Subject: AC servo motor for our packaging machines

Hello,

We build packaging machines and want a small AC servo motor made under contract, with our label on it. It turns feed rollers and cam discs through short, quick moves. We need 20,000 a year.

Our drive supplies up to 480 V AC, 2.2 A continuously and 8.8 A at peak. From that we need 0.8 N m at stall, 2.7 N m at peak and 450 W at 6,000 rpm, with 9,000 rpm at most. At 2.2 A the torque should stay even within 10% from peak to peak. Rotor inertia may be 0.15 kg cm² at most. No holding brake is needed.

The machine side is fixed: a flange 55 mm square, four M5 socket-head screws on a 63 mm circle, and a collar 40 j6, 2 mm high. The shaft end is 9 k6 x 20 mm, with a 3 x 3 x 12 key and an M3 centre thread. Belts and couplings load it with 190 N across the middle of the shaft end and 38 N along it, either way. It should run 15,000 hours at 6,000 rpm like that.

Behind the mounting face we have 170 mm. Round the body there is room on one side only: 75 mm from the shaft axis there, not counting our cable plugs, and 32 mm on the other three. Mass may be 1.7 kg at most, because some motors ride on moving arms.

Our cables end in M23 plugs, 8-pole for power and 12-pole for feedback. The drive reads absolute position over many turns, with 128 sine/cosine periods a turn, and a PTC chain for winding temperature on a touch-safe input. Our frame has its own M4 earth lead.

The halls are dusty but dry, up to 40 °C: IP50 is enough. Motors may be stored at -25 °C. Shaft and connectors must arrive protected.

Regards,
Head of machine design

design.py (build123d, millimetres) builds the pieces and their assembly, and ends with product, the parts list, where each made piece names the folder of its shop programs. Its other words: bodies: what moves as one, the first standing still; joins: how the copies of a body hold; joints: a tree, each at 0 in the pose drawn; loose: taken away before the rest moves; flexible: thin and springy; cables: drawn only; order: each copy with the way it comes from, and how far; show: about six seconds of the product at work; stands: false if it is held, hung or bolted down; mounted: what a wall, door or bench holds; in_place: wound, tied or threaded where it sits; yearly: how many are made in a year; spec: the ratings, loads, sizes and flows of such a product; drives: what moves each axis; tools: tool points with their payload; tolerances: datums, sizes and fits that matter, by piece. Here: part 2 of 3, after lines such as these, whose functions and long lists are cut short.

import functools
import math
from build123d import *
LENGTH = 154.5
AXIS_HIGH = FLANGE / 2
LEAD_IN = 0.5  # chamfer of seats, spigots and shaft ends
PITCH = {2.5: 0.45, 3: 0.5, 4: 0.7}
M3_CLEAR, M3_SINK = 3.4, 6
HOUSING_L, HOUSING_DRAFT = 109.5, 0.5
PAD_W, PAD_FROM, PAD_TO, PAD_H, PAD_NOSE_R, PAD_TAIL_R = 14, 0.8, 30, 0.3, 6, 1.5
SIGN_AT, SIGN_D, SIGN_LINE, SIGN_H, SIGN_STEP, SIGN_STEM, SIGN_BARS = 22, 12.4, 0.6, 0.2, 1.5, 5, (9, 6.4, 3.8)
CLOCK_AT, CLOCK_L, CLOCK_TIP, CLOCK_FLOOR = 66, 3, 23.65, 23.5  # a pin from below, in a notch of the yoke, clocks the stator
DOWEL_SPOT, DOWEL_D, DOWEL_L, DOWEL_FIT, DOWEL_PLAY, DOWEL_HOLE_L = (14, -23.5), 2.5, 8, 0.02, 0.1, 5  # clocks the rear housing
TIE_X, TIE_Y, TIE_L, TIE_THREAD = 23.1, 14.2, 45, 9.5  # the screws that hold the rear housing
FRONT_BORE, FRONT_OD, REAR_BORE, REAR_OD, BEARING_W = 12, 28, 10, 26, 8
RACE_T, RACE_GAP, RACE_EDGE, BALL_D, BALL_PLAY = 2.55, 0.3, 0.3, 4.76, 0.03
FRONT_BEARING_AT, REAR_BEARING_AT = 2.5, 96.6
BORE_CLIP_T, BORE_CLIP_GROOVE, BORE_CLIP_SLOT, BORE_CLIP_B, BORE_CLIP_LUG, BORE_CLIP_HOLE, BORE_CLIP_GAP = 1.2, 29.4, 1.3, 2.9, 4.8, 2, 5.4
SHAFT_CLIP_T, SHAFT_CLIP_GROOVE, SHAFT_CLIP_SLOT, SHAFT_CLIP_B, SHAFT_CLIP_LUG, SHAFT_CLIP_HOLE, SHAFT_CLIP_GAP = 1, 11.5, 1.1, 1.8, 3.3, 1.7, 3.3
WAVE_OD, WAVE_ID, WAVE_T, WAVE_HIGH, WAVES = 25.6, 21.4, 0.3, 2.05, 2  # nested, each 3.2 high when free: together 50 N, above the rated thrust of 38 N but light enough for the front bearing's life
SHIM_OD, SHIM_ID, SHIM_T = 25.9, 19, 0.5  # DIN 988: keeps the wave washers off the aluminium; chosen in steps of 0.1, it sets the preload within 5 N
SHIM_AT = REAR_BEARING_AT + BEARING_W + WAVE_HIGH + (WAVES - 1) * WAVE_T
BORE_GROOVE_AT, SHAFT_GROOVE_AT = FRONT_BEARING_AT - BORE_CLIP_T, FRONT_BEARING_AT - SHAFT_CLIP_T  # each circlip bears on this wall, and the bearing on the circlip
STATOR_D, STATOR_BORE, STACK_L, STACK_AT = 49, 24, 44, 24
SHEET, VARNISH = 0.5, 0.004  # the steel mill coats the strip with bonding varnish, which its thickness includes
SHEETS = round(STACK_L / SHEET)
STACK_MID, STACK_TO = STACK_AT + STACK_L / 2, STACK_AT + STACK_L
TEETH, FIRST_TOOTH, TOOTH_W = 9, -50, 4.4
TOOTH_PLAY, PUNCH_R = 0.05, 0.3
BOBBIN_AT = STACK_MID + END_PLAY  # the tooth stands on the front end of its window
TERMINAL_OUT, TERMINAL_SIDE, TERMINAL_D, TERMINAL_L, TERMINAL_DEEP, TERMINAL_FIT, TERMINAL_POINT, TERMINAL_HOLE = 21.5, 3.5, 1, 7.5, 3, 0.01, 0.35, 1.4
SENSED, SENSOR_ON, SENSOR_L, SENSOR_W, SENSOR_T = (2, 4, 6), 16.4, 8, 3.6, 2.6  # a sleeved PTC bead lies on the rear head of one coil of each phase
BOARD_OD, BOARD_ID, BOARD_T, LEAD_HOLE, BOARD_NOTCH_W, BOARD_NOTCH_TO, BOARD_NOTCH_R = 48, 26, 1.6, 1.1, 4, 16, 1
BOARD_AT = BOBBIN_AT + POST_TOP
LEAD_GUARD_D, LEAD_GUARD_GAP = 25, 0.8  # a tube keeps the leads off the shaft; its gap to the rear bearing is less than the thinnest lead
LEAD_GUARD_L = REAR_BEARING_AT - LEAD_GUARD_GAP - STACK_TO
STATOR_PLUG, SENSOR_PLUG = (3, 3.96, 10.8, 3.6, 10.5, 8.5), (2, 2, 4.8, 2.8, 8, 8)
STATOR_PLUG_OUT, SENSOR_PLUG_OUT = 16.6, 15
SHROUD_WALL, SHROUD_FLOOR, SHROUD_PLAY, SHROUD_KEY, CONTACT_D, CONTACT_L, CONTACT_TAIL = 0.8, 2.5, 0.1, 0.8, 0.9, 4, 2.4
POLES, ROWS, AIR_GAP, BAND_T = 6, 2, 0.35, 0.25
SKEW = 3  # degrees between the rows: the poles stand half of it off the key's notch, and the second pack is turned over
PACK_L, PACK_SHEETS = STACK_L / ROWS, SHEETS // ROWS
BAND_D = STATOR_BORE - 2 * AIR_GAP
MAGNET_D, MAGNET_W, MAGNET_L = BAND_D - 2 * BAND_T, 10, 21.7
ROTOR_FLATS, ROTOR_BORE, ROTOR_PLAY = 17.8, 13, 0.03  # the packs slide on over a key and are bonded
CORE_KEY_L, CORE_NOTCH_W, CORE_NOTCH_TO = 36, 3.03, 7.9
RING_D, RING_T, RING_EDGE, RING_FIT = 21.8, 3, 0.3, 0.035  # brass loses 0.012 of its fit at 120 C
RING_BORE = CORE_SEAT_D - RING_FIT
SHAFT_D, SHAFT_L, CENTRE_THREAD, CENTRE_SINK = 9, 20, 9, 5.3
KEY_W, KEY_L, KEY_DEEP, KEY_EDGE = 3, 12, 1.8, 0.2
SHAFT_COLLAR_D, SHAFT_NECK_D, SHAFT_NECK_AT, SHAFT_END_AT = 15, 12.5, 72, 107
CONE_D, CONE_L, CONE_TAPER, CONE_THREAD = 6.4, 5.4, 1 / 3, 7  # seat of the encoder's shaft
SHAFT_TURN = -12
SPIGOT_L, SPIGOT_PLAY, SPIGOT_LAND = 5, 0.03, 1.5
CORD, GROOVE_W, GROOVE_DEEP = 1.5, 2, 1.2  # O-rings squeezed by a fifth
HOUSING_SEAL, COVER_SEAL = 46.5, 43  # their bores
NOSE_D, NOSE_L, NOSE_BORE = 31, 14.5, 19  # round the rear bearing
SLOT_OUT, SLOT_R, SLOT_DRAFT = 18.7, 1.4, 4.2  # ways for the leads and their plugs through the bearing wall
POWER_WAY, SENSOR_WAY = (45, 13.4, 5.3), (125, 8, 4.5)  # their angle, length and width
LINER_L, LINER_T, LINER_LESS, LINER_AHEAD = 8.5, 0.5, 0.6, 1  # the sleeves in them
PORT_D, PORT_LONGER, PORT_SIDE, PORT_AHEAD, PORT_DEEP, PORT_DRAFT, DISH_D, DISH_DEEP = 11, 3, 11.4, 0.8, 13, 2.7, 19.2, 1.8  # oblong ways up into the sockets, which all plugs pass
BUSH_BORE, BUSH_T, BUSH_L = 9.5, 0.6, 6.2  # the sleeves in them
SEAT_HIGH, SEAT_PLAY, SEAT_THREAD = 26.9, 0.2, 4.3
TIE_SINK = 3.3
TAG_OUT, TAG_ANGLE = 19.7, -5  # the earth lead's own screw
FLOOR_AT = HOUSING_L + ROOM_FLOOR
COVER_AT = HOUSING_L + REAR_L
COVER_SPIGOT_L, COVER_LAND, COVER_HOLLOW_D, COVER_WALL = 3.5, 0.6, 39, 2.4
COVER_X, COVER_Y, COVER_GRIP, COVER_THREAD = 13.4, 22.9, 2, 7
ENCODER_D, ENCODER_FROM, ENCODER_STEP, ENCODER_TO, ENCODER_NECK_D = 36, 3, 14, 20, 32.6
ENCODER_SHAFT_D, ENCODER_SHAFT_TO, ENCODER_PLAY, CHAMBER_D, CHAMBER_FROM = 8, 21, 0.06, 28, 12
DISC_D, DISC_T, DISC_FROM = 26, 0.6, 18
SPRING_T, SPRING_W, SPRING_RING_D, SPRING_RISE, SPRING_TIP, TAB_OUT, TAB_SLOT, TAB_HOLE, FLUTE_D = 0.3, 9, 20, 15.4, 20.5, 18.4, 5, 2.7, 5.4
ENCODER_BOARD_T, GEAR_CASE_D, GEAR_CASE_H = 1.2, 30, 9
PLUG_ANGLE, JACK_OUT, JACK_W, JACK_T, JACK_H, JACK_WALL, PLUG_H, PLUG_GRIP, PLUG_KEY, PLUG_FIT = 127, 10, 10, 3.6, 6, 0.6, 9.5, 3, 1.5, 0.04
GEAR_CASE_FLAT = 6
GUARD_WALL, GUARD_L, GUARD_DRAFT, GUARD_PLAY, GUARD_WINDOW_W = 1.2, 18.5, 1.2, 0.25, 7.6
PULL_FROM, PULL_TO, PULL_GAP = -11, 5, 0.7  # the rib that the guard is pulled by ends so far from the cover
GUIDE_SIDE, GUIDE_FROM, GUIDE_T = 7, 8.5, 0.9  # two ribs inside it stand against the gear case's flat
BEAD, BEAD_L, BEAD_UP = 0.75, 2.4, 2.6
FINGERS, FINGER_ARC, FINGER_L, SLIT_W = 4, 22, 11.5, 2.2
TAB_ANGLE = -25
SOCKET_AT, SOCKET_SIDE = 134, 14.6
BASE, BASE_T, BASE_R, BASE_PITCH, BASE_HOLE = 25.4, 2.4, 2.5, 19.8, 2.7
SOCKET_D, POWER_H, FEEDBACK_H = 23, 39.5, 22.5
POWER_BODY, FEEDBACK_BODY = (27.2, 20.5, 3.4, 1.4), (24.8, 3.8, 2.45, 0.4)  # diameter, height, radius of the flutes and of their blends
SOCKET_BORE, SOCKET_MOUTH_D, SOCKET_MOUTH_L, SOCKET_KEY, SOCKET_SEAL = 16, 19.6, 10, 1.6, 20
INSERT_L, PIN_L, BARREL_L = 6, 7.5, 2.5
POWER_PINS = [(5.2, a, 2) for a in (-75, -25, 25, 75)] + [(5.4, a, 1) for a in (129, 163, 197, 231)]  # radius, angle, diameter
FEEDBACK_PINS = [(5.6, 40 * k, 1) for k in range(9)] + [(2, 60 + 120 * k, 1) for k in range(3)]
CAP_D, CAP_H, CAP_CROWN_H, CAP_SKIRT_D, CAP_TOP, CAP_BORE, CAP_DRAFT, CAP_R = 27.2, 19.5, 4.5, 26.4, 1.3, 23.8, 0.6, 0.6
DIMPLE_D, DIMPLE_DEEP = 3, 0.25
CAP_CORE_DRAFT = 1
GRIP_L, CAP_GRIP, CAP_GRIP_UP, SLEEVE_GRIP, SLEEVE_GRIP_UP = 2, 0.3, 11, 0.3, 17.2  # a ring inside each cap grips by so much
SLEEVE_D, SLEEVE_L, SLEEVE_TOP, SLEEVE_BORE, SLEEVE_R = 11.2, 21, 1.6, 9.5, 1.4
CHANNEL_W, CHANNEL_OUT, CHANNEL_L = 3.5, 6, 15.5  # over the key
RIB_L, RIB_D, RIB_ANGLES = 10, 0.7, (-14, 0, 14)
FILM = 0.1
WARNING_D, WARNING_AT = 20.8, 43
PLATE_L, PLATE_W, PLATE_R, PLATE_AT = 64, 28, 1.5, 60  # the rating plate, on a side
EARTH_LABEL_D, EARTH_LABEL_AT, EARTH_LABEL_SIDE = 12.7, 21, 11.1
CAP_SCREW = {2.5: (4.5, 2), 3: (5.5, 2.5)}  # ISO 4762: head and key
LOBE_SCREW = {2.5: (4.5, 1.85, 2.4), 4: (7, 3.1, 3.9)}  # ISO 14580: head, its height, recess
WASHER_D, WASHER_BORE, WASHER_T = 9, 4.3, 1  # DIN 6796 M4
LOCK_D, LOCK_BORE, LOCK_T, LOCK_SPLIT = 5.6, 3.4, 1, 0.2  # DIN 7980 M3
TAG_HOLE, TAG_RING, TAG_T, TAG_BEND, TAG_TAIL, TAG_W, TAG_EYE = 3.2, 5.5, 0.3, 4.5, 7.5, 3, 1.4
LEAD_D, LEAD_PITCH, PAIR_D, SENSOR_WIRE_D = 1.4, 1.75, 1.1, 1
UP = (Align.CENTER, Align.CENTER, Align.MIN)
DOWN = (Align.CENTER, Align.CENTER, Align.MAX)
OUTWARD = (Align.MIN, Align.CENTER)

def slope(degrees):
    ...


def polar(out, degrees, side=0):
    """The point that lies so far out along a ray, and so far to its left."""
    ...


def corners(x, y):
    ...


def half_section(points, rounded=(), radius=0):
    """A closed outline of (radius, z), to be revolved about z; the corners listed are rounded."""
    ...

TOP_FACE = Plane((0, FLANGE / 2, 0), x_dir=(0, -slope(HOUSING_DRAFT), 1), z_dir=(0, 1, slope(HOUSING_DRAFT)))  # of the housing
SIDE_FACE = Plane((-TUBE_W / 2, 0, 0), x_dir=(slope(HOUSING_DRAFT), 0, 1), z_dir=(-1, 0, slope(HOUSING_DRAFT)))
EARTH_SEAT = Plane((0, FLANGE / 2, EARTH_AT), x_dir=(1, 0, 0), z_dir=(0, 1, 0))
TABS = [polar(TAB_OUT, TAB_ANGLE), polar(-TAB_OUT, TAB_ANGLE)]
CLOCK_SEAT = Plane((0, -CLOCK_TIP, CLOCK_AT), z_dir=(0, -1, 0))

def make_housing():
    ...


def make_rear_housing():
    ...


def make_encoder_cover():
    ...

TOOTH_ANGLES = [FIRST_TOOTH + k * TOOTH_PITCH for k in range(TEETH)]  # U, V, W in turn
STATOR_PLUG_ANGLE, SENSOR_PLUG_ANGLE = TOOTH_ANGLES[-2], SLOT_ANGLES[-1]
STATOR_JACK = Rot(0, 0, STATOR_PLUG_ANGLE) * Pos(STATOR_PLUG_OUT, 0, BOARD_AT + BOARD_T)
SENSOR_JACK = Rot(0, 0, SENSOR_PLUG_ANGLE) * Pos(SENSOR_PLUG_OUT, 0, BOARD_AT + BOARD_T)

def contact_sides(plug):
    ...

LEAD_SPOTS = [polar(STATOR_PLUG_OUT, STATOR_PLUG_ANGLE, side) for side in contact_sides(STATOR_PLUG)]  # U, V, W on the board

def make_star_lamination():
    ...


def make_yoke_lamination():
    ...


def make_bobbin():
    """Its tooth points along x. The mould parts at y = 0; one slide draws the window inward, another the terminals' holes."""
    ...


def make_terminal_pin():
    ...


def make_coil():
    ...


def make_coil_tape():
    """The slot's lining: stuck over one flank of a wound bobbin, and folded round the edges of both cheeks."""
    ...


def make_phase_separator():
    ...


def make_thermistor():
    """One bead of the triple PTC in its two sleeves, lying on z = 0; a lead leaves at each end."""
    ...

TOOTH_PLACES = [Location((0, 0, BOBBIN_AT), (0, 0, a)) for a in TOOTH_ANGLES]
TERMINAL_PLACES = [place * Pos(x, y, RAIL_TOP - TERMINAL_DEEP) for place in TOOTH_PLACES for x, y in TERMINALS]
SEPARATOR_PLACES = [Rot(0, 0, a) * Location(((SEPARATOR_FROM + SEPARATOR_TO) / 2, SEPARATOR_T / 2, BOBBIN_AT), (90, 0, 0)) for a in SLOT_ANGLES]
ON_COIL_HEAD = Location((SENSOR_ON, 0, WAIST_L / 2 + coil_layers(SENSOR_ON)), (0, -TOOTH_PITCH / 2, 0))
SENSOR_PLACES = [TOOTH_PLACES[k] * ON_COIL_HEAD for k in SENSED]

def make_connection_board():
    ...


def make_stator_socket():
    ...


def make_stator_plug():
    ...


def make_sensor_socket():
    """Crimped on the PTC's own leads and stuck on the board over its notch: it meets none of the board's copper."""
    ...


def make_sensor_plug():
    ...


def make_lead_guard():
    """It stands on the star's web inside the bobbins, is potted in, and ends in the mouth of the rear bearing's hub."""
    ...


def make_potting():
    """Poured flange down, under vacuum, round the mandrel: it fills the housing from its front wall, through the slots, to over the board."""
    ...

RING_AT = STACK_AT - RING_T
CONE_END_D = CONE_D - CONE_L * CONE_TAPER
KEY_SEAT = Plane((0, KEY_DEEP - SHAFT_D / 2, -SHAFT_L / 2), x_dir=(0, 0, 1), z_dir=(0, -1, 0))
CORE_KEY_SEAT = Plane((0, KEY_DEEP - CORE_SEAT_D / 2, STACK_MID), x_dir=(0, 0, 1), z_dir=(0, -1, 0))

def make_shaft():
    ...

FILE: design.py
def make_rotor_lamination():
    with BuildPart() as sheet:
        with BuildSketch() as flat:
            RegularPolygon(ROTOR_FLATS / 2, POLES, major_radius=False, rotation=180 / POLES + SKEW / 2)
            fillet(flat.vertices(), PUNCH_R)
        extrude(amount=SHEET)
        with BuildSketch() as bore:
            Circle(ROTOR_BORE / 2)
            Rectangle(CORE_NOTCH_W, CORE_NOTCH_TO, align=(Align.CENTER, Align.MAX))
            fillet([v for v in bore.vertices() if abs(v.X) < CORE_NOTCH_W], PUNCH_R)
        extrude(amount=SHEET, mode=Mode.SUBTRACT)
    return sheet.part


def make_magnet():
    with BuildPart() as magnet:  # a loaf, which gives a nearly sinusoidal field
        with BuildSketch():
            with Locations((ROTOR_FLATS / 2, 0)):
                Rectangle(MAGNET_D, MAGNET_W, align=OUTWARD)
            Circle(MAGNET_D / 2, mode=Mode.INTERSECT)
        extrude(amount=MAGNET_L)
    return magnet.part


def make_rotor_band():
    with BuildPart() as band:
        Cylinder(BAND_D / 2, STACK_L, align=UP)
        Cylinder(MAGNET_D / 2, STACK_L, align=UP, mode=Mode.SUBTRACT)
    return band.part


def make_balancing_ring():
    with BuildPart() as ring:
        Cylinder(RING_D / 2, RING_T, align=UP)
        Cylinder(RING_BORE / 2, RING_T, align=UP, mode=Mode.SUBTRACT)
        chamfer(ring.edges().group_by(Axis.Z)[0], RING_EDGE)
    return ring.part


def parallel_key(length):
    with BuildPart() as key:
        with BuildSketch():
            SlotOverall(length, KEY_W)
        extrude(amount=KEY_W)
        chamfer(key.edges().filter_by(Plane.XY), KEY_EDGE)
    return key.part


def make_key():
    return parallel_key(KEY_L)


def make_core_key():
    return parallel_key(CORE_KEY_L)


def inner_ring(bore, outside):
    with BuildPart() as ring:
        Cylinder(bore / 2 + RACE_T, BEARING_W, align=UP)
        Cylinder(bore / 2, BEARING_W, align=UP, mode=Mode.SUBTRACT)
        chamfer(ring.edges().filter_by(GeomType.CIRCLE).group_by(SortBy.RADIUS)[0], RACE_EDGE)
        with Locations((0, 0, BEARING_W / 2)):
            Torus((bore + outside) / 4, BALL_D / 2 + BALL_PLAY, mode=Mode.SUBTRACT)
    return ring.part


def outer_ring(bore, outside):
    with BuildPart() as ring:  # the row of balls, the cage and both seals are one with it
        Cylinder(outside / 2, BEARING_W, align=UP)
        chamfer(ring.edges().filter_by(GeomType.CIRCLE), RACE_EDGE)
        Cylinder(bore / 2 + RACE_T + RACE_GAP, BEARING_W, align=UP, mode=Mode.SUBTRACT)
        with Locations((0, 0, BEARING_W / 2)):
            Torus((bore + outside) / 4, BALL_D / 2)
    return ring.part


def make_front_bearing_inner():
    return inner_ring(FRONT_BORE, FRONT_OD)


def make_front_bearing_outer():
    return outer_ring(FRONT_BORE, FRONT_OD)


def make_rear_bearing_inner():
    return inner_ring(REAR_BORE, REAR_OD)


def make_rear_bearing_outer():
    return outer_ring(REAR_BORE, REAR_OD)


def make_bore_circlip():
    outer = BORE_CLIP_GROOVE / 2
    reach, across = outer - BORE_CLIP_LUG + BORE_CLIP_HOLE, BORE_CLIP_GAP / 2 + BORE_CLIP_HOLE
    turn = math.asin(across / reach)
    with BuildPart() as ring:
        with BuildSketch() as flat:
            Circle(outer + BORE_CLIP_B)
            with Locations((0, -0.2 * BORE_CLIP_B)):
                Circle(outer - 0.8 * BORE_CLIP_B, mode=Mode.SUBTRACT)  # it thins toward its lugs
            with Locations(Rot(0, 0, math.degrees(turn)) * Pos(-BORE_CLIP_GAP / 4, -outer)):
                Rectangle(2 * BORE_CLIP_HOLE + BORE_CLIP_GAP / 2, 2 * BORE_CLIP_LUG)
            mirror(about=Plane.YZ)
            Circle(outer, mode=Mode.INTERSECT)
            Rectangle(BORE_CLIP_GAP, 2 * outer, align=(Align.CENTER, Align.MAX), mode=Mode.SUBTRACT)
            fillet(flat.vertices(), 0.2 * BORE_CLIP_B)
            with Locations(*[(side * across, -reach * math.cos(turn)) for side in (-1, 1)]):
                Circle(BORE_CLIP_HOLE / 2, mode=Mode.SUBTRACT)
        extrude(amount=BORE_CLIP_T)
    return ring.part


def make_shaft_circlip():
    inner, across = SHAFT_CLIP_GROOVE / 2, SHAFT_CLIP_GAP / 2 + SHAFT_CLIP_HOLE
    down = math.sqrt((inner + SHAFT_CLIP_LUG - SHAFT_CLIP_HOLE) ** 2 - across**2)
    with BuildPart() as ring:
        with BuildSketch() as flat:
            with Locations((0, 0.2 * SHAFT_CLIP_B)):
                Circle(inner + 0.8 * SHAFT_CLIP_B)
            with Locations((-across, -0.6 * inner), (across, -0.6 * inner)):
                Rectangle(2 * SHAFT_CLIP_HOLE, inner + SHAFT_CLIP_LUG, align=(Align.CENTER, Align.MAX))
            Circle(inner + SHAFT_CLIP_LUG, mode=Mode.INTERSECT)
            Circle(inner, mode=Mode.SUBTRACT)
            Rectangle(SHAFT_CLIP_GAP, inner + 2 * SHAFT_CLIP_LUG, align=(Align.CENTER, Align.MAX), mode=Mode.SUBTRACT)
            fillet(flat.vertices(), 0.15 * SHAFT_CLIP_B)
            with Locations((-across, -down), (across, -down)):
                Circle(SHAFT_CLIP_HOLE / 2, mode=Mode.SUBTRACT)
        extrude(amount=SHAFT_CLIP_T)
    return ring.part


def make_wave_washer():
    wave, turns = (WAVE_HIGH - WAVE_T) / 2, range(0, 360, 10)
    rims = [Edge.make_spline([(*polar(d / 2, a), wave + wave * math.cos(math.radians(3 * a))) for a in turns], periodic=True) for d in (WAVE_ID, WAVE_OD)]
    with BuildPart() as washer:
        extrude(Face.make_surface_from_curves(*rims), amount=WAVE_T, dir=(0, 0, 1))
    return washer.part


# ================================================================ Encoder

BOARD_TOP = ENCODER_TO + ENCODER_BOARD_T


def make_encoder_body():
    neck, groove = ENCODER_NECK_D / 2, ENCODER_STEP + BEAD_UP
    bore = (ENCODER_SHAFT_D + ENCODER_PLAY) / 2
    with BuildPart() as body:
        revolve(half_section([(bore, ENCODER_FROM), (ENCODER_D / 2, ENCODER_FROM), (ENCODER_D / 2, ENCODER_STEP), (neck, ENCODER_STEP), (neck, groove - BEAD_L / 2), (neck - BEAD + GUARD_PLAY, groove), (neck, groove + BEAD_L / 2),
                              (neck, ENCODER_TO), (CHAMBER_D / 2, ENCODER_TO), (CHAMBER_D / 2, CHAMBER_FROM), (bore, CHAMBER_FROM)]), Axis.Z)
        with Locations(*TABS):  # flutes let the key reach the spring's screws
            Cylinder(FLUTE_D / 2, ENCODER_TO, align=UP, mode=Mode.SUBTRACT)
    return body.part


def make_encoder_spring():
    """The torque support: stiff against turning, soft along the shaft. Its slots let the zero be set."""
    with BuildPart() as spring:
        with BuildSketch(Plane.YZ):
            Polygon((0, ENCODER_FROM), (0, ENCODER_FROM - SPRING_T), (SPRING_RISE, ENCODER_FROM - SPRING_T), (SPRING_RISE, 0), (SPRING_TIP + 1, 0), (SPRING_TIP + 1, SPRING_T), (SPRING_RISE + SPRING_T, SPRING_T), (SPRING_RISE + SPRING_T, ENCODER_FROM), align=None)
        extrude(amount=SPRING_W / 2, both=True)
        mirror(about=Plane.XZ)
        Cylinder(SPRING_TIP, ENCODER_FROM, align=UP, mode=Mode.INTERSECT)
        with Locations((0, 0, ENCODER_FROM)):
            Cylinder(SPRING_RING_D / 2, SPRING_T, align=DOWN)
            Cylinder(SPRING_RING_D / 4, SPRING_T, align=DOWN, mode=Mode.SUBTRACT)
        with BuildSketch():
            with Locations((0, TAB_OUT), (0, -TAB_OUT)):
                SlotOverall(TAB_SLOT, TAB_HOLE)
        extrude(amount=SPRING_T, mode=Mode.SUBTRACT)
    return spring.part


def make_encoder_shaft():
    """Hollow, with its taper and the code disc."""
    tip = SHAFT_END_AT - CONE_L - FLOOR_AT
    with BuildPart() as shaft:
        revolve(half_section([(0, tip), (CONE_END_D / 2, tip), (ENCODER_SHAFT_D / 2, tip + (ENCODER_SHAFT_D - CONE_END_D) / CONE_TAPER), (ENCODER_SHAFT_D / 2, ENCODER_SHAFT_TO), (0, ENCODER_SHAFT_TO)]), Axis.Z)
        with Locations((0, 0, DISC_FROM)):
            Cylinder(DISC_D / 2, DISC_T, align=UP)
        Hole(M3_CLEAR / 2)
    return shaft.part


def plug_outline(more):
    """The plug's section, across its way in, with the key that lets it in one way only."""
    with BuildSketch(Plane.XY.offset(JACK_WALL)) as outline:
        Rectangle(JACK_T - 2 * JACK_WALL + more, JACK_W - 2 * JACK_WALL + more)
        with Locations((JACK_T / 2 - JACK_WALL, 0)):
            Rectangle(JACK_WALL, PLUG_KEY)
    return outline.sketch


PLUG_PLACE = Rot(0, 0, PLUG_ANGLE) * Pos(JACK_OUT, 0, BOARD_TOP)


def make_encoder_board():
    with BuildPart() as board:
        with BuildSketch(Plane.XY.offset(ENCODER_TO)):
            Circle(ENCODER_NECK_D / 2 - LEAD_IN)
            Circle(ENCODER_SHAFT_D / 2 + LEAD_IN, mode=Mode.SUBTRACT)
            with Locations(*TABS):
                Circle(FLUTE_D / 2, mode=Mode.SUBTRACT)
        extrude(amount=ENCODER_BOARD_T)
        with Locations(PLUG_PLACE):  # its socket opens to the rear
            Box(JACK_T, JACK_W, JACK_H, align=UP)
        extrude(PLUG_PLACE * plug_outline(0), amount=JACK_H, mode=Mode.SUBTRACT)
        with Locations((DISC_D / 2 - 3, 0, ENCODER_TO)):  # the optical reader over the code disc
            Box(5, 5, 1, align=DOWN)
    return board.part


def make_encoder_gear_case():
    """The gear train that counts 4096 turns."""
    with BuildPart() as case:
        with BuildSketch(Plane.XY.offset(BOARD_TOP)) as outline:
            Circle(GEAR_CASE_D / 2)
            with Locations(Rot(0, 0, PLUG_ANGLE) * Pos(GEAR_CASE_FLAT, 0)):
                Rectangle(GEAR_CASE_D, GEAR_CASE_D, align=OUTWARD, mode=Mode.SUBTRACT)
            Circle(ENCODER_SHAFT_D / 2 + LEAD_IN, mode=Mode.SUBTRACT)
        extrude(amount=GEAR_CASE_H)
        chamfer(case.edges().group_by(Axis.Z)[-1], LEAD_IN)
    return case.part


def make_encoder_plug():
    with BuildPart() as plug:
        extrude(plug_outline(PLUG_FIT), amount=PLUG_H - JACK_WALL)
        chamfer(plug.edges().group_by(Axis.Z)[0], KEY_EDGE)
        with Locations((0, 0, PLUG_H)):  # a grip
            Box(JACK_T - JACK_WALL / 2, JACK_W, PLUG_GRIP, align=DOWN)
    return plug.part


GUARD_IN = ENCODER_NECK_D / 2 + GUARD_PLAY
PULL_TOP = LENGTH - COVER_WALL - PULL_GAP - FLOOR_AT - ENCODER_STEP


def guard_outside():
    """With its pull rib, which the cover backs: the guard cannot come off in a closed motor."""
    r = GUARD_IN + GUARD_WALL
    with BuildPart() as outside:
        revolve(half_section([(0, 0), (r, 0), (r - GUARD_L * slope(GUARD_DRAFT), GUARD_L), (0, GUARD_L)], (2,), 1.5 * GUARD_WALL), Axis.Z)
        with BuildSketch(Plane.XY.offset(GUARD_L)):
            with Locations((PULL_FROM, 0)):
                SlotOverall(PULL_TO - PULL_FROM, GUARD_WALL, align=OUTWARD)
        extrude(amount=PULL_TOP - GUARD_L, taper=GUARD_DRAFT / 2)
    return outside.part


def make_plug_guard():
    """A cup whose four fingers snap on the encoder; its slot passes the wires and is too narrow for the plug."""
    top = GUARD_L - GUARD_WALL
    rim, *barb, corner = [(GUARD_IN - z * slope(GUARD_DRAFT) - more, z) for more, z in ((0, 0), (-0.1, BEAD_UP - BEAD_L / 2), (BEAD - 0.03, BEAD_UP), (-0.1, BEAD_UP + BEAD_L / 2), (0, top))]
    with BuildPart() as room:
        revolve(half_section([(0, 0), rim, corner, (0, top)], (2,), GUARD_WALL / 2), Axis.Z)
        with BuildSketch(Plane.XY.offset(GUARD_L).reverse()):  # the ribs that let it on one way only
            with Locations((GEAR_CASE_FLAT + GUARD_PLAY, GUIDE_SIDE), (GEAR_CASE_FLAT + GUARD_PLAY, -GUIDE_SIDE)):
                Rectangle(GUARD_IN, GUIDE_T, align=OUTWARD)
        extrude(amount=GUARD_L - GUIDE_FROM, taper=GUARD_DRAFT / 2, mode=Mode.SUBTRACT)
    with BuildPart() as guard:
        add(guard_outside())
        add(room.part, mode=Mode.SUBTRACT)
        for k in range(FINGERS):
            start = (k + 0.5) * 360 / FINGERS - FINGER_ARC / 2
            revolve(Rot(0, 0, start) * half_section(barb), Axis.Z, FINGER_ARC)
            for angle in (start, start + FINGER_ARC):
                with BuildSketch(Plane.YZ.rotated((0, 0, angle)).offset(GUARD_IN - 2 * BEAD)):
                    Trapezoid(SLIT_W, FINGER_L, 88, align=(Align.CENTER, Align.MIN))
                extrude(amount=ENCODER_D, mode=Mode.SUBTRACT)
        with BuildSketch(Plane.YZ.offset(JACK_OUT - JACK_T / 2)):
            Trapezoid(GUARD_WINDOW_W, GUARD_L + 1, 88, align=(Align.CENTER, Align.MIN))
        extrude(amount=ENCODER_D, mode=Mode.SUBTRACT)
    return guard.part


# ================================================================ Sockets

def socket_shell(height, body_d, body_height, flute, blend):
    with BuildPart() as shell:
        with BuildSketch():
            RectangleRounded(BASE, BASE, BASE_R)
        extrude(amount=BASE_T)
        with BuildSketch() as body:  # a round body with a flute at each screw
            Circle(body_d / 2)
            with GridLocations(BASE_PITCH, BASE_PITCH, 2, 2):
                Circle(flute, mode=Mode.SUBTRACT)
            fillet([v for v in body.vertices() if abs(v.Y) > 1], blend)
            Rectangle(BASE, BASE, mode=Mode.INTERSECT)
        extrude(amount=body_height)
        with Locations((0, 0, body_height)):
            Cylinder(SOCKET_D / 2, height - body_height, align=UP)  # the thread M23 x 1 for the cable's plug, which is no piece of the motor, as a plain round
        chamfer(shell.edges().group_by(Axis.Z)[-1], 2 * LEAD_IN)
        Hole(SOCKET_BORE / 2)
        with BuildSketch(Plane.XY.offset(height)):  # the mouth, keyed
            Circle(SOCKET_MOUTH_D / 2)
            with Locations((-SOCKET_MOUTH_D / 2, 0)):
                Rectangle(SOCKET_KEY, SOCKET_KEY, mode=Mode.SUBTRACT)
        extrude(amount=-SOCKET_MOUTH_L, mode=Mode.SUBTRACT)
        with BuildSketch():  # the seal's groove
            Circle((SOCKET_SEAL + CORD + GROOVE_W) / 2)
            Circle((SOCKET_SEAL + CORD - GROOVE_W) / 2, mode=Mode.SUBTRACT)
        extrude(amount=GROOVE_DEEP, mode=Mode.SUBTRACT)
        with GridLocations(BASE_PITCH, BASE_PITCH, 2, 2):
            Hole(BASE_HOLE / 2)
    return shell.part


def socket_insert(pins):
    """An insulator with its pins above and their crimp barrels below; z = 0 is the floor of the socket's mouth."""
    with BuildPart() as insert:
        Cylinder(SOCKET_BORE / 2, INSERT_L, align=DOWN)
        for out, angle, d in pins:
            with Locations(polar(out, angle)):
                Cylinder(d / 2, PIN_L, align=UP)
                Cylinder(d / 2 + 0.3, INSERT_L + BARREL_L, align=DOWN)
        chamfer(insert.edges().group_by(Axis.Z)[-1], 0.3)
    return insert.part


def make_power_socket():
    return socket_shell(POWER_H, *POWER_BODY)


def make_feedback_socket():
    return socket_shell(FEEDBACK_H, *FEEDBACK_BODY)


def make_power_insert():
    return socket_insert(POWER_PINS)


def make_feedback_insert():
    return socket_insert(FEEDBACK_PINS)


# ================================================================ Caps and labels

def grip_ring(bore, draft, crest, up):
    """Three corners of a ring that stands in from a cap's tapering bore."""
    below, above = [(bore / 2 - z * slope(draft), z) for z in (up - GRIP_L / 2, up + GRIP_L / 2)]
    return [below, (crest / 2, up), above]


def cap_room():
    deep, ring = CAP_H - CAP_TOP, grip_ring(CAP_BORE, CAP_CORE_DRAFT, SOCKET_D - CAP_GRIP, CAP_GRIP_UP)
    return half_section([(0, 0), (CAP_BORE / 2 + RING_EDGE, 0), (CAP_BORE / 2, LEAD_IN), *ring, (CAP_BORE / 2 - deep * slope(CAP_CORE_DRAFT), deep), (0, deep)], (-2,), CAP_R)


def make_socket_cap():
    """Its ring stretches over the crests of the M23 thread."""
    skirt, lean = CAP_H - CAP_CROWN_H, slope(CAP_DRAFT)
    with BuildPart() as cap:
        revolve(half_section([(0, 0), (CAP_SKIRT_D / 2 - skirt * lean, 0), (CAP_SKIRT_D / 2, skirt), (CAP_D / 2, skirt), (CAP_D / 2 - CAP_CROWN_H * lean, CAP_H),
                              (DIMPLE_D / 2, CAP_H), (DIMPLE_D / 2 - 0.4, CAP_H - DIMPLE_DEEP), (DIMPLE_D / 4, CAP_H), (0, CAP_H)], (4,), CAP_R), Axis.Z)
        revolve(cap_room(), Axis.Z, mode=Mode.SUBTRACT)
    return cap.part


def sleeve_form(d, length, wall, radius, ring=()):
    """A tapering round with the key's channel along it: the shaft cap's inside, or with a wall its outside."""
    with BuildPart() as form:
        revolve(half_section([(0, 0), (d / 2, 0), *ring, (d / 2 - length * slope(CAP_DRAFT), length), (0, length)], (-2,), radius), Axis.Z)
        for z in (0, CHANNEL_L + wall):
            more = wall - z * slope(CAP_DRAFT)
            with BuildSketch(Plane.XY.offset(z)):
                RectangleRounded(CHANNEL_W + 2 * more, CHANNEL_OUT + more, LEAD_IN + more, align=(Align.CENTER, Align.MAX))
        loft(ruled=True)
    return form.part


def shaft_cap_room():
    return sleeve_form(SLEEVE_BORE, SLEEVE_L - SLEEVE_TOP, 0, RING_EDGE, grip_ring(SLEEVE_BORE, CAP_DRAFT, SHAFT_D - SLEEVE_GRIP, SLEEVE_GRIP_UP))


def make_shaft_cap():
    """Its ring stretches over the shaft's end, ahead of the key."""
    with BuildPart() as cap:
        add(sleeve_form(SLEEVE_D, SLEEVE_L, (SLEEVE_D - SLEEVE_BORE) / 2, SLEEVE_R))
        with Locations(*[polar(SLEEVE_D / 2 - RIB_L * slope(CAP_DRAFT), 90 + a) for a in RIB_ANGLES]):
            Cone(RIB_D / 2 + RIB_L * slope(CAP_DRAFT), RIB_D / 2, RIB_L, align=UP)
        add(shaft_cap_room(), mode=Mode.SUBTRACT)
    return cap.part


def make_warning_label():
    with BuildPart() as label:
        Cylinder(WARNING_D / 2, FILM, align=UP)
    return label.part


def make_rating_plate():
    with BuildPart() as label:
        with BuildSketch():
            RectangleRounded(PLATE_L, PLATE_W, PLATE_R)
        extrude(amount=FILM)
    return label.part


def make_earth_label():
    """It laps over the edge of the earth pad."""
    edge, high = PAD_W / 2 - EARTH_LABEL_SIDE, PAD_H + SIGN_H
    under = [(-EARTH_LABEL_D, high), (edge - 0.7, high), (edge + 1, 0), (EARTH_LABEL_D, 0)]
    with BuildPart() as label:
        with BuildSketch(Plane.YZ):
            Polygon(*under, *[(y, z + FILM) for y, z in reversed(under)], align=None)
        extrude(amount=EARTH_LABEL_D, both=True)
        Cylinder(EARTH_LABEL_D / 2, 2, mode=Mode.INTERSECT)
    return label.part


# ================================================================ Screws, seals and the earth tag

def cap_screw(d, length):
    head, key = CAP_SCREW[d]
    with BuildPart() as screw:
        Cylinder(head / 2, d, align=UP)
        Cylinder(d / 2, length, align=DOWN)
        chamfer(screw.edges().group_by(Axis.Z)[0] + screw.edges().group_by(Axis.Z)[-1], d / 10)
        with BuildSketch(Plane.XY.offset(d)):
            RegularPolygon(key / 2, 6, major_radius=False)
        extrude(amount=-0.55 * d, mode=Mode.SUBTRACT)
    return screw.part


def lobe_screw(d, length):
    head, high, recess = LOBE_SCREW[d]
    with BuildPart() as screw:
        Cylinder(head / 2, high, align=UP)
        fillet(screw.edges().group_by(Axis.Z)[-1], high / 2)
        Cylinder(d / 2, length, align=DOWN)
        chamfer(screw.edges().group_by(Axis.Z)[0], d / 10)
        with BuildSketch(Plane.XY.offset(high)):
            Circle(recess / 2)
            with PolarLocations(0.54 * recess, 6):
                Circle(0.18 * recess, mode=Mode.SUBTRACT)
        extrude(amount=-high / 2, mode=Mode.SUBTRACT)
    return screw.part


def make_housing_screw():
    return cap_screw(3, TIE_L)


def make_cover_screw():
    return cap_screw(3, 8)


def make_encoder_screw():
    return cap_screw(3, 35)


def make_support_screw():
    return cap_screw(2.5, 5)


def make_earth_tag_screw():
    return cap_screw(3, 6)


def make_socket_screw():
    return lobe_screw(2.5, 6)


def make_earth_screw():
    return lobe_screw(4, 8)


def dowel_pin(d, length):
    with BuildPart() as pin:
        Cylinder(d / 2, length, align=UP)
        chamfer(pin.edges().filter_by(GeomType.CIRCLE), KEY_EDGE)
    return pin.part


def make_dowel():
    return dowel_pin(DOWEL_D, DOWEL_L)


def make_stator_pin():
    return dowel_pin(DOWEL_D, CLOCK_L)


def make_earth_washer():
    with BuildPart() as washer:  # conical when free; its screw presses it flat
        Cylinder(WASHER_D / 2, WASHER_T, align=UP)
        Hole(WASHER_BORE / 2)
    return washer.part


def make_lock_washer():
    with BuildPart() as washer:  # 2 high when free; its screw presses it flat
        with BuildSketch():
            Circle(LOCK_D / 2)
            Circle(LOCK_BORE / 2, mode=Mode.SUBTRACT)
            Rectangle(LOCK_D, LOCK_SPLIT, align=OUTWARD, mode=Mode.SUBTRACT)
        extrude(amount=LOCK_T)
    return washer.part


def make_shim():
    with BuildPart() as shim:
        Cylinder(SHIM_OD / 2, SHIM_T, align=UP)
        Hole(SHIM_ID / 2)
    return shim.part


def wall_sleeve(length, width):
    """It rides on its leads, follows their plug through the slot, and is pushed back until it wedges."""
    with BuildPart() as sleeve:  # its slot pinches it flat; where it swells again, on both sides of the wall, is left off
        with BuildSketch():
            RectangleRounded(length - LINER_LESS, width - LINER_LESS, SLOT_R)
            offset(amount=-LINER_T, mode=Mode.SUBTRACT)
        extrude(amount=LINER_L)
    return sleeve.part


def make_lead_sleeve():
    return wall_sleeve(*POWER_WAY[1:])


def make_sensor_sleeve():
    return wall_sleeve(*SENSOR_WAY[1:])


def make_port_sleeve():
    """It wedges in the tapering port, and the socket's base shuts it in."""
    with BuildPart() as sleeve:
        with BuildSketch():
            SlotOverall(BUSH_BORE + PORT_LONGER + 2 * BUSH_T, BUSH_BORE + 2 * BUSH_T)
            SlotOverall(BUSH_BORE + PORT_LONGER, BUSH_BORE, mode=Mode.SUBTRACT)
        extrude(amount=-BUSH_L)
    return sleeve.part

def make_earth_tag():
    with BuildPart() as tag:
        with BuildSketch():
            Circle(TAG_RING / 2)
            Rectangle(TAG_BEND, TAG_W, align=OUTWARD)
            Circle(TAG_HOLE / 2, mode=Mode.SUBTRACT)
        extrude(amount=TAG_T)
        with BuildSketch(Plane.YZ.offset(TAG_BEND)):
            Rectangle(TAG_W, TAG_TAIL - TAG_W / 2, align=(Align.CENTER, Align.MIN))
            with Locations((0, TAG_TAIL - TAG_W / 2)):
                Circle(TAG_W / 2)
                Circle(TAG_EYE / 2, mode=Mode.SUBTRACT)
        extrude(amount=TAG_T / 2, both=True)
    return tag.part


def o_ring(bore):
    with BuildPart() as ring:
        Torus((bore + CORD) / 2, CORD / 2)
    return ring.part


def make_housing_o_ring():
    return o_ring(HOUSING_SEAL)


def make_cover_o_ring():
    return o_ring(COVER_SEAL)


def make_socket_o_ring():
    return o_ring(SOCKET_SEAL)


# ================================================================ Places

MOTOR = Plane((0, 0, AXIS_HIGH), x_dir=(0, -1, 0), z_dir=(-1, 0, 0)).location
ROTOR = MOTOR * Rot(0, 0, SHAFT_TURN)
ENCODER = MOTOR * Pos(0, 0, FLOOR_AT)
POWER = Pos(-SOCKET_AT, -SOCKET_SIDE, AXIS_HIGH + SEAT_HIGH)
FEEDBACK = Pos(-SOCKET_AT, SOCKET_SIDE, AXIS_HIGH + SEAT_HIGH)
WALL_AT = HOUSING_L - SPIGOT_L
TAG = MOTOR * Location((*polar(TAG_OUT, TAG_ANGLE), WALL_AT), (0, 0, TAG_ANGLE + 90)) * Rot(180, 0, 0)
LAYERS = [Pos(0, 0, STACK_AT + k * SHEET) for k in range(SHEETS)]
ON_TEETH = [MOTOR * place for place in TOOTH_PLACES]
PACKS = [ROTOR * Pos(0, 0, STACK_AT), ROTOR * Location((0, 0, STACK_TO), (0, 180, 0))]
ON_POLES = [pack * Location((0, 0, (PACK_L - MAGNET_L) / 2), (0, 0, k * 360 / POLES + SKEW / 2)) for pack in PACKS for k in range(POLES)]
IN_POWER_WAY, IN_SENSOR_WAY = [MOTOR * Location((*polar(SLOT_OUT, a), WALL_AT - LINER_AHEAD), (0, 0, a + 90)) for a, _, _ in (POWER_WAY, SENSOR_WAY)]

if __name__ == "__main__":
    star, yoke, rotor_sheet, magnet, ring = make_star_lamination(), make_yoke_lamination(), make_rotor_lamination(), make_magnet(), make_balancing_ring()
    bobbin, coil, separator, terminal, tape = make_bobbin(), make_coil(), make_phase_separator(), make_terminal_pin(), make_coil_tape()
    thermistor, wave_washer = make_thermistor(), make_wave_washer()
    socket_cap, socket_seal, socket_screw, port_sleeve = make_socket_cap(), make_socket_o_ring(), make_socket_screw(), make_port_sleeve()
    housing_screw, cover_screw, support_screw = make_housing_screw(), make_cover_screw(), make_support_screw()
    assembly = Compound(children=[
        MOTOR * make_housing(),  # Housing-1
        MOTOR * Pos(0, 0, HOUSING_L) * make_rear_housing(),  # Rear housing-1
        MOTOR * Pos(0, 0, COVER_AT) * make_encoder_cover(),  # Encoder cover-1
        MOTOR * Pos(*DOWEL_SPOT, HOUSING_L - DOWEL_L / 2) * make_dowel(),  # Dowel-1
        MOTOR * CLOCK_SEAT.location * make_stator_pin(),  # Stator pin-1
        MOTOR * Pos(0, 0, HOUSING_L - SPIGOT_LAND - GROOVE_W / 2) * make_housing_o_ring(),  # Housing O-ring-1
        MOTOR * Pos(0, 0, COVER_AT - COVER_LAND - GROOVE_W / 2) * make_cover_o_ring(),  # Cover O-ring-1
        *[MOTOR * Pos(x, y, COVER_AT - TIE_SINK) * housing_screw for x, y in corners(TIE_X, TIE_Y)],  # Housing screw
        *[MOTOR * Pos(x, y, COVER_AT + COVER_GRIP) * cover_screw for x, y in corners(COVER_X, COVER_Y)],  # Cover screw
        *[MOTOR * layer * star for layer in LAYERS],  # Star lamination
        *[MOTOR * layer * yoke for layer in LAYERS],  # Yoke lamination
        *[place * bobbin for place in ON_TEETH],  # Bobbin
        *[MOTOR * place * terminal for place in TERMINAL_PLACES],  # Terminal pin
        *[place * coil for place in ON_TEETH],  # Coil
        *[place * Rot(turn, 0, 0) * tape for place in ON_TEETH for turn in (0, 180)],  # Coil tape
        *[MOTOR * place * separator for place in SEPARATOR_PLACES],  # Phase separator
        *[MOTOR * place * thermistor for place in SENSOR_PLACES],  # Thermistor
        MOTOR * Pos(0, 0, BOARD_AT) * make_connection_board(),  # Connection board-1
        MOTOR * STATOR_JACK * make_stator_socket(),  # Stator socket-1
        MOTOR * STATOR_JACK * make_stator_plug(),  # Stator plug-1
        MOTOR * SENSOR_JACK * make_sensor_socket(),  # Sensor socket-1
        MOTOR * SENSOR_JACK * make_sensor_plug(),  # Sensor plug-1
        MOTOR * Pos(0, 0, STACK_TO) * make_lead_guard(),  # Lead guard-1
        MOTOR * make_potting(),  # Potting-1
        ROTOR * make_shaft(),  # Shaft-1
        ROTOR * CORE_KEY_SEAT.location * make_core_key(),  # Core key-1
        *[pack * Pos(0, 0, k * SHEET) * rotor_sheet for pack in PACKS for k in range(PACK_SHEETS)],  # Rotor lamination
        *[ROTOR * Pos(0, 0, depth) * ring for depth in (RING_AT, STACK_TO)],  # Balancing ring
        *[place * magnet for place in ON_POLES],  # Magnet
        ROTOR * Pos(0, 0, STACK_AT) * make_rotor_band(),  # Rotor band-1
        ROTOR * KEY_SEAT.location * make_key(),  # Key-1
        ROTOR * Pos(0, 0, FRONT_BEARING_AT) * make_front_bearing_inner(),  # Front bearing inner-1
        MOTOR * Pos(0, 0, FRONT_BEARING_AT) * make_front_bearing_outer(),  # Front bearing outer-1
        ROTOR * Pos(0, 0, REAR_BEARING_AT) * make_rear_bearing_inner(),  # Rear bearing inner-1
        MOTOR * Pos(0, 0, REAR_BEARING_AT) * make_rear_bearing_outer(),  # Rear bearing outer-1
        MOTOR * Pos(0, 0, BORE_GROOVE_AT) * make_bore_circlip(),  # Bore circlip-1
        ROTOR * Pos(0, 0, SHAFT_GROOVE_AT) * make_shaft_circlip(),  # Shaft circlip-1
        *[MOTOR * Pos(0, 0, REAR_BEARING_AT + BEARING_W + k * WAVE_T) * wave_washer for k in range(WAVES)],  # Wave washer
        MOTOR * Pos(0, 0, SHIM_AT) * make_shim(),  # Shim-1
        IN_POWER_WAY * make_lead_sleeve(),  # Lead sleeve-1
        IN_SENSOR_WAY * make_sensor_sleeve(),  # Sensor sleeve-1
        ENCODER * make_encoder_body(),  # Encoder body-1
        ENCODER * Rot(0, 0, TAB_ANGLE + 90) * make_encoder_spring(),  # Encoder spring-1
        ENCODER * make_encoder_shaft(),  # Encoder shaft-1
        ENCODER * make_encoder_board(),  # Encoder board-1
        ENCODER * make_encoder_gear_case(),  # Encoder gear case-1
        ENCODER * Pos(0, 0, ENCODER_SHAFT_TO) * make_encoder_screw(),  # Encoder screw-1
        *[ENCODER * Pos(x, y, SPRING_T) * support_screw for x, y in TABS],  # Support screw
        ENCODER * PLUG_PLACE * make_encoder_plug(),  # Encoder plug-1
        ENCODER * Location((0, 0, ENCODER_STEP), (0, 0, PLUG_ANGLE)) * make_plug_guard(),  # Plug guard-1
        *[Pos(PORT_AHEAD - SOCKET_AT, side * PORT_SIDE, AXIS_HIGH + SEAT_HIGH - DISH_DEEP) * port_sleeve for side in (-1, 1)],  # Port sleeve
        POWER * make_power_socket(),  # Power socket-1
        POWER * Pos(0, 0, POWER_H - SOCKET_MOUTH_L) * make_power_insert(),  # Power insert-1
        FEEDBACK * make_feedback_socket(),  # Feedback socket-1
        FEEDBACK * Pos(0, 0, FEEDBACK_H - SOCKET_MOUTH_L) * make_feedback_insert(),  # Feedback insert-1
        *[seat * Pos(0, 0, GROOVE_DEEP / 2) * socket_seal for seat in (POWER, FEEDBACK)],  # Socket O-ring
        *[seat * Pos(x, y, BASE_T) * socket_screw for seat in (POWER, FEEDBACK) for x, y in corners(BASE_PITCH / 2, BASE_PITCH / 2)],  # Socket screw
        TAG * make_earth_tag(),  # Earth tag-1
        TAG * Pos(0, 0, TAG_T) * make_lock_washer(),  # Lock washer-1
        TAG * Pos(0, 0, TAG_T + LOCK_T) * make_earth_tag_screw(),  # Earth tag screw-1
        MOTOR * EARTH_SEAT.location * make_earth_washer(),  # Earth washer-1
        MOTOR * EARTH_SEAT.location * Pos(0, 0, WASHER_T) * make_earth_screw(),  # Earth screw-1
        MOTOR * TOP_FACE.location * Pos(WARNING_AT, 0) * make_warning_label(),  # Warning label-1
        MOTOR * TOP_FACE.location * Pos(EARTH_LABEL_AT, EARTH_LABEL_SIDE) * make_earth_label(),  # Earth label-1
        MOTOR * SIDE_FACE.location * Pos(PLATE_AT, 0) * make_rating_plate(),  # Rating plate-1
        *[seat * Pos(0, 0, high + CAP_TOP - CAP_H) * socket_cap for seat, high in ((POWER, POWER_H), (FEEDBACK, FEEDBACK_H))],  # Socket cap
        ROTOR * Location((0, 0, SLEEVE_L - SLEEVE_TOP - SHAFT_L), (0, 180, 0)) * make_shaft_cap(),  # Shaft cap-1
    ])


# ================================================================ Leads

AHEAD, BEHIND, ABOVE, BELOW = [1, 0, 0], [-1, 0, 0], [0, 0, 1], [0, 0, -1]
LEAD_OUT, LEAD_BEND, WIRE_BEND = 19.4, 5, 3.4  # their distance from the axis beside the encoder; radius of the thick and of the thin ones
PHASE_LANE, SENSOR_LANE = (17.2, 28), (20.5, 0)  # the half turn of slack round the rear bearing's hub: its radius, and its slant inward at the slot
LANE_CLEAR, LANE_PITCH, LANE_BEND = 70, 1.5, 4.3  # degrees from slot and plug to where it runs true; in it the leads lie side by side along the axis


def point(place, x=0, y=0, z=0):
    return list((place * Pos(x, y, z)).position)


def way(place, x=0, y=0, z=0):
    return list((place * Pos(x, y, z)).position - place.position)


def barrel(seat, height, pin):
    """The end of a contact's crimp barrel."""
    return point(seat, *polar(*pin[:2]), height - SOCKET_MOUTH_L - INSERT_L - BARREL_L)


def round_axis(radius, start, stop, depth):
    """Points on an arc about the motor's axis, 30 degrees apart at most."""
    steps = math.ceil((stop - start) / 30)
    angles = [start + (stop - start) * k / steps for k in range(steps + 1)]
    return [(point(MOTOR, *polar(radius, a), depth), way(MOTOR, *polar(0, a, 1))) for a in angles]


def level(start, goal, reach, depth):
    """The point so far from start toward goal at that depth, and the heading there."""
    heading = (Vector(goal) - Vector(start)).normalized()
    spot = Vector(start) + heading * reach
    return point(MOTOR, spot.X, spot.Y, depth), way(MOTOR, heading.X, heading.Y)


def backward(route):
    return [(spot, [-v for v in heading]) for spot, heading in reversed(route)]


def down_port(start, x, y, depth, bend):
    return [(start, BELOW), (point(MOTOR, x, y + bend, depth), BELOW)]


def through_wall(start, spot, depth, bend):
    """From a contact down through the seat at that depth, ahead beside the encoder, and through a slot of the bearing wall."""
    return down_port(start, *spot, depth, bend) + [(point(MOTOR, *spot, z), AHEAD) for z in (depth - bend, FLOOR_AT, WALL_AT - LINER_AHEAD)]


def slack_to_plug(spot, slot, bend, lane, contact, plug, top):
    """Half a turn round the hub and ahead into a plug. Unwound, it lets the rear housing stand 45 mm off."""
    (radius, slant), depth = lane, WALL_AT - LINER_AHEAD - bend
    leave = level(spot, Vector(spot) + polar(0, slot + slant, 1), bend, depth)
    enter = level(contact, Vector(contact) - polar(0, plug, 1), depth - top, depth)
    return [leave, *round_axis(radius, slot + LANE_CLEAR, plug - LANE_CLEAR, depth), *backward([enter]), (point(MOTOR, *contact, top), AHEAD)]


def power_lead(k):
    spot, depth = polar(LEAD_OUT, POWER_WAY[0], (k - 1) * LEAD_PITCH), SOCKET_AT - k * LEAD_PITCH / 2
    return spot, [(barrel(POWER, POWER_H, POWER_PINS[k]), BELOW), *through_wall(point(MOTOR, spot[0], SEAT_HIGH, depth), spot, depth, LEAD_BEND)]


def earth_lead():
    spot, route = power_lead(0)
    eye = TAG * Pos(TAG_BEND + (TAG_T + LEAD_D) / 2, 0, TAG_TAIL - TAG_W / 2)
    x, y, depth = (MOTOR.inverse() * eye).position
    bend = math.dist(spot, (x, y)) / 2
    return route + [(point(MOTOR, *spot, depth), AHEAD), level(spot, (x, y), bend, depth - bend), (point(eye), BEHIND)]


def phase_lead(k):
    spot, route = power_lead(k + 1)
    bend, top = LANE_BEND + (2 - k) * LANE_PITCH, BOARD_AT + BOARD_T + SHROUD_FLOOR + STATOR_PLUG[4]
    return route + slack_to_plug(spot, POWER_WAY[0], bend, PHASE_LANE, LEAD_SPOTS[k], STATOR_PLUG_ANGLE, top)


def sensor_wire(k, pin):
    spot, side = polar(LEAD_OUT, SENSOR_WAY[0], k * LEAD_PITCH), contact_sides(SENSOR_PLUG)[k]
    route = through_wall(barrel(FEEDBACK, FEEDBACK_H, FEEDBACK_PINS[pin]), spot, SOCKET_AT - 4.5, WIRE_BEND)
    bend = WIRE_BEND + (1 - k) * PAIR_D
    route += slack_to_plug(spot, SENSOR_WAY[0], bend, SENSOR_LANE, polar(NOSE_D / 2 + LANE_PITCH, SENSOR_PLUG_ANGLE, side), SENSOR_PLUG_ANGLE, WALL_AT - LINER_AHEAD - bend - WIRE_BEND)
    return route + [(point(MOTOR * SENSOR_JACK, 0, side, SHROUD_FLOOR + SENSOR_PLUG[4]), AHEAD)]


def sensor_chain():
    """The triple PTC's own four leads: from its socket through the three beads, once round the winding's head, and back."""
    radius, _, high = (ON_COIL_HEAD * Pos(0, 0, SENSOR_T / 2)).position
    depth, jack = BOBBIN_AT + high, MOTOR * SENSOR_JACK
    stops = [[(point(MOTOR * place, 0, end * SENSOR_L / 2, SENSOR_T / 2), way(MOTOR * place, y=1)) for end in (-1, 1)] for place in SENSOR_PLACES]
    rise, fall = [[(point(jack, 0, side), AHEAD), (point(MOTOR, *spot, depth + WIRE_BEND), AHEAD), level(spot, polar(SENSOR_PLUG_OUT, SENSOR_PLUG_ANGLE, 2 * side), WIRE_BEND, depth)]
                  for side in contact_sides(SENSOR_PLUG) for spot in [polar(SENSOR_PLUG_OUT, SENSOR_PLUG_ANGLE, side)]]
    starts, ends = [fall, *[[out] for _, out in stops]], [*[[into] for into, _ in stops], backward(rise)]
    angles = [SENSOR_PLUG_ANGLE - 360, *[TOOTH_ANGLES[k] for k in SENSED], SENSOR_PLUG_ANGLE]
    return [start + round_axis(radius, a + 35, b - 35, depth) + end for start, end, a, b in zip(starts, ends, angles, angles[1:])]


def encoder_pair(pin, side, depth):
    """Down through the seat, back beside the guard and in a loop into the plug, which reaches out of the open housing when it is pulled."""
    plug, top = ENCODER * PLUG_PLACE, FLOOR_AT + BOARD_TOP + PLUG_H + 1
    lane, contact = polar(LEAD_OUT, PLUG_ANGLE, side), polar(JACK_OUT, PLUG_ANGLE, side)
    bend = (LEAD_OUT - JACK_OUT) / 2
    return down_port(barrel(FEEDBACK, FEEDBACK_H, FEEDBACK_PINS[pin]), *lane, depth, WIRE_BEND) + [
        *[(point(MOTOR, *lane, z), BEHIND) for z in (depth + WIRE_BEND, top)], level(lane, contact, bend, top + bend), (point(MOTOR, *contact, top), AHEAD), (point(plug, 0, side, PLUG_H), AHEAD)]


def cable(d, finish, route):
    return {"d": d, "finish": finish, "through": [["stator", spot, heading] for spot, heading in route]}


# ================================================================ Product

def copies(name, count):
    return [f"{name}-{k + 1}" for k in range(count)]


def put(names, side, travel):
    return {"put": [names] if isinstance(names, str) else names, "from": side, "travel": travel}


def stacked(names, side=BEHIND):
    """The sheets are clamped and baked until their varnish bonds them into one pack, before anything else is fitted to them."""
    return [{"put": names[:1]}] + [put(name, side, 2) for name in names[1:]]


def male(d, length):
    return [{"male": True, "d": d, "pitch": PITCH[d], "from": [0, 0, 0], "to": [0, 0, -length]}]


def held_to(limits, d, depth, over=0):
    """The limits of a round that is drawn so much over its nominal diameter."""
    return {"at": [(d + over) / 2, 0, depth], "size": [round(limit - over, 3) for limit in limits]}


STARS, YOKES, CORE = copies("Star lamination", SHEETS), copies("Yoke lamination", SHEETS), copies("Rotor lamination", SHEETS)
BOBBINS, COILS, SEPARATORS = copies("Bobbin", TEETH), copies("Coil", TEETH), copies("Phase separator", TEETH)
PINS, TAPES, BEADS = copies("Terminal pin", 2 * TEETH), copies("Coil tape", 2 * TEETH), copies("Thermistor", len(SENSED))
MAGNETS, RINGS = copies("Magnet", POLES * ROWS), copies("Balancing ring", 2)
CORE_PACKS = [CORE[:PACK_SHEETS], CORE[PACK_SHEETS:]]
GREASE = "polyurea-ester grease for -40 to 160 C"
FRONT_UNIT = f"deep groove ball bearing 6001-2RZ C3, {FRONT_BORE} x {FRONT_OD} x {BEARING_W}, {GREASE}"
REAR_UNIT = f"deep groove ball bearing 6000-2RZ C3, {REAR_BORE} x {REAR_OD} x {BEARING_W}, {GREASE}"
ENCODER_UNIT = "optical absolute encoder 36 mm, multiturn, 128 sin/cos periods, 1:3 tapered shaft, spring torque support, 7-12 V 60 mA"
POWER_UNIT = "M23 power connector, straight flange socket, 8 pins, 630 V 30 A"
FEEDBACK_UNIT = "M23 signal connector, straight flange socket, 12 pins, 48 V 7 A"
CAP_YELLOW = "#d8da3c plastic"

product = {
    "name": "AC servo motor, 55 mm frame, 0.8 N m",
    "yearly": 20000,
    "pieces": {
        "Housing": {"folder": "housing", "material": "aluminium A380", "finish": "black paint"},
        "Rear housing": {"folder": "rear_housing", "material": "aluminium A380", "finish": "black paint"},
        "Encoder cover": {"folder": "encoder_cover", "material": "aluminium A380", "finish": "black paint"},
        "Star lamination": {"folder": "star_lamination", "material": "electrical steel M400-50A", "finish": "steel"},
        "Yoke lamination": {"folder": "yoke_lamination", "material": "electrical steel M400-50A", "finish": "steel"},
        "Rotor lamination": {"folder": "rotor_lamination", "material": "electrical steel M400-50A", "finish": "steel"},
        "Bobbin": {"folder": "bobbin", "material": "PA6-GF30 V0", "finish": "white plastic"},
        "Phase separator": {"folder": "phase_separator", "material": "PET", "finish": "#e8dcb0 plastic"},
        "Connection board": {"folder": "connection_board", "material": "FR4", "finish": "green plastic"},
        "Shaft": {"folder": "shaft", "material": "alloy steel 42CrMo4", "finish": "bright steel"},
        "Balancing ring": {"folder": "balancing_ring", "material": "brass C360", "finish": "brass"},
        "Plug guard": {"folder": "plug_guard", "material": "PA6 V0", "finish": "dark grey plastic"},
        "Socket cap": {"folder": "socket_cap", "material": "LDPE", "finish": CAP_YELLOW, "flexible": True},
        "Shaft cap": {"folder": "shaft_cap", "material": "LDPE", "finish": CAP_YELLOW, "flexible": True},
        "Coil": {"bought": "enamelled copper winding wire 0.425 mm, class H, 7.9 m for 70 turns", "material": "copper", "finish": "copper", "grams": 10.3},
        "Potting": {"bought": "filled epoxy potting resin, class F", "material": "epoxy resin", "finish": "#27304a plastic", "grams": 48},
        "Lead guard": {"bought": f"glass-epoxy insulating tube {LEAD_GUARD_D} x {STATOR_BORE}, class F, {LEAD_GUARD_L:.1f} long", "material": "glass fibre", "finish": "#cfc58c plastic", "grams": 2},
        "Terminal pin": {"bought": f"bobbin terminal pin {TERMINAL_D} x {TERMINAL_L}, pointed, with a knurled foot, tinned", "material": "phosphor bronze", "finish": "tinned", "grams": 0.05},
        "Coil tape": {"bought": "self-adhesive polyimide insulating tape 0.06 x 14 mm, class H, 7 kV", "material": "polyimide tape", "finish": "#c87820 plastic", "grams": 0.06},
        "Thermistor": {"bought": "bead of a triple PTC thermistor 130 C, DIN 44082; beads and leads with reinforced insulation, tested at 4 kV AC and 8 kV impulse", "material": "polyimide", "finish": "#3060b0 plastic", "grams": 0.2},
        "Stator socket": {"bought": "shrouded board header, 3 ways, 3.96 mm pitch, keyed, sealed for potting, 600 V 10 A, to 125 C", "material": "PA6-GF30 V0 with tinned brass contacts", "finish": "black plastic", "grams": 0.7},
        "Stator plug": {"bought": "crimp plug, 3 ways, 3.96 mm pitch, keyed, with detents, 600 V 10 A, to 125 C", "material": "PA6-GF30 V0", "finish": "black plastic", "grams": 0.9},
        "Sensor socket": {"bought": "shrouded crimp socket, 2 ways, 2 mm pitch, keyed, sealed for potting, to 125 C", "material": "PA6-GF30 V0", "finish": "white plastic", "grams": 0.25},
        "Sensor plug": {"bought": "crimp plug, 2 ways, 2 mm pitch, keyed, with detents, to 125 C", "material": "PA6-GF30 V0", "finish": "white plastic", "grams": 0.2},
        "Magnet": {"bought": "sintered NdFeB loaf magnet N42UH, 21.7 x 10 x 2.5", "material": "neodymium", "finish": "nickel", "grams": 3.5},
        "Rotor band": {"bought": "glass fibre banding tape 0.08 mm with epoxy, three layers", "material": "glass fibre", "finish": "#cfc58c plastic", "grams": 1.4},
        "Key": {"bought": "parallel key DIN6885 A 3 x 3 x 12, steel C45", "material": "steel C45", "finish": "bright steel", "grams": 0.8},
        "Core key": {"bought": f"parallel key DIN6885 A 3 x 3 x {CORE_KEY_L}, steel C45", "material": "steel C45", "finish": "bright steel", "grams": 2.5},
        "Front bearing inner": {"bought": FRONT_UNIT, "material": "bearing steel 100Cr6", "finish": "steel", "grams": 6},
        "Front bearing outer": {"bought": FRONT_UNIT, "material": "bearing steel 100Cr6", "finish": "steel", "grams": 16},
        "Rear bearing inner": {"bought": REAR_UNIT, "material": "bearing steel 100Cr6", "finish": "steel", "grams": 5},
        "Rear bearing outer": {"bought": REAR_UNIT, "material": "bearing steel 100Cr6", "finish": "steel", "grams": 14},
        "Bore circlip": {"bought": "bore circlip DIN 472 28 x 1.2, groove 29.4 x 1.3", "material": "spring steel", "finish": "blackened spring steel", "grams": 1.8, "flexible": True},
        "Shaft circlip": {"bought": "shaft circlip DIN 471 12 x 1, groove 11.5 x 1.1", "material": "spring steel", "finish": "blackened spring steel", "grams": 0.5, "flexible": True},
        "Wave washer": {"bought": "wave spring washer for bearing 6000, 25.6 x 21.4 x 0.3, 40 N", "material": "spring steel", "finish": "bright steel", "grams": 0.4, "flexible": True},
        "Encoder body": {"bought": ENCODER_UNIT, "material": "aluminium", "finish": "aluminium", "grams": 38},
        "Encoder spring": {"bought": ENCODER_UNIT, "material": "stainless spring steel 301", "finish": "stainless steel", "grams": 1.2},
        "Encoder shaft": {"bought": ENCODER_UNIT, "material": "stainless steel 303", "finish": "stainless steel", "grams": 9},
        "Encoder board": {"bought": ENCODER_UNIT, "material": "FR4", "finish": "green plastic", "grams": 4},
        "Encoder gear case": {"bought": ENCODER_UNIT, "material": "PBT-GF30", "finish": "black plastic", "grams": 10},
        "Encoder plug": {"bought": "crimp plug, 8 ways, 1 mm pitch, keyed", "material": "PA6", "finish": "white plastic", "grams": 0.3},
        "Power socket": {"bought": POWER_UNIT, "material": "zinc", "finish": "nickel", "grams": 58},
        "Power insert": {"bought": POWER_UNIT, "material": "PA6-GF30 V0 with gilt brass contacts", "finish": "black plastic", "grams": 5},
        "Feedback socket": {"bought": FEEDBACK_UNIT, "material": "zinc", "finish": "nickel", "grams": 27},
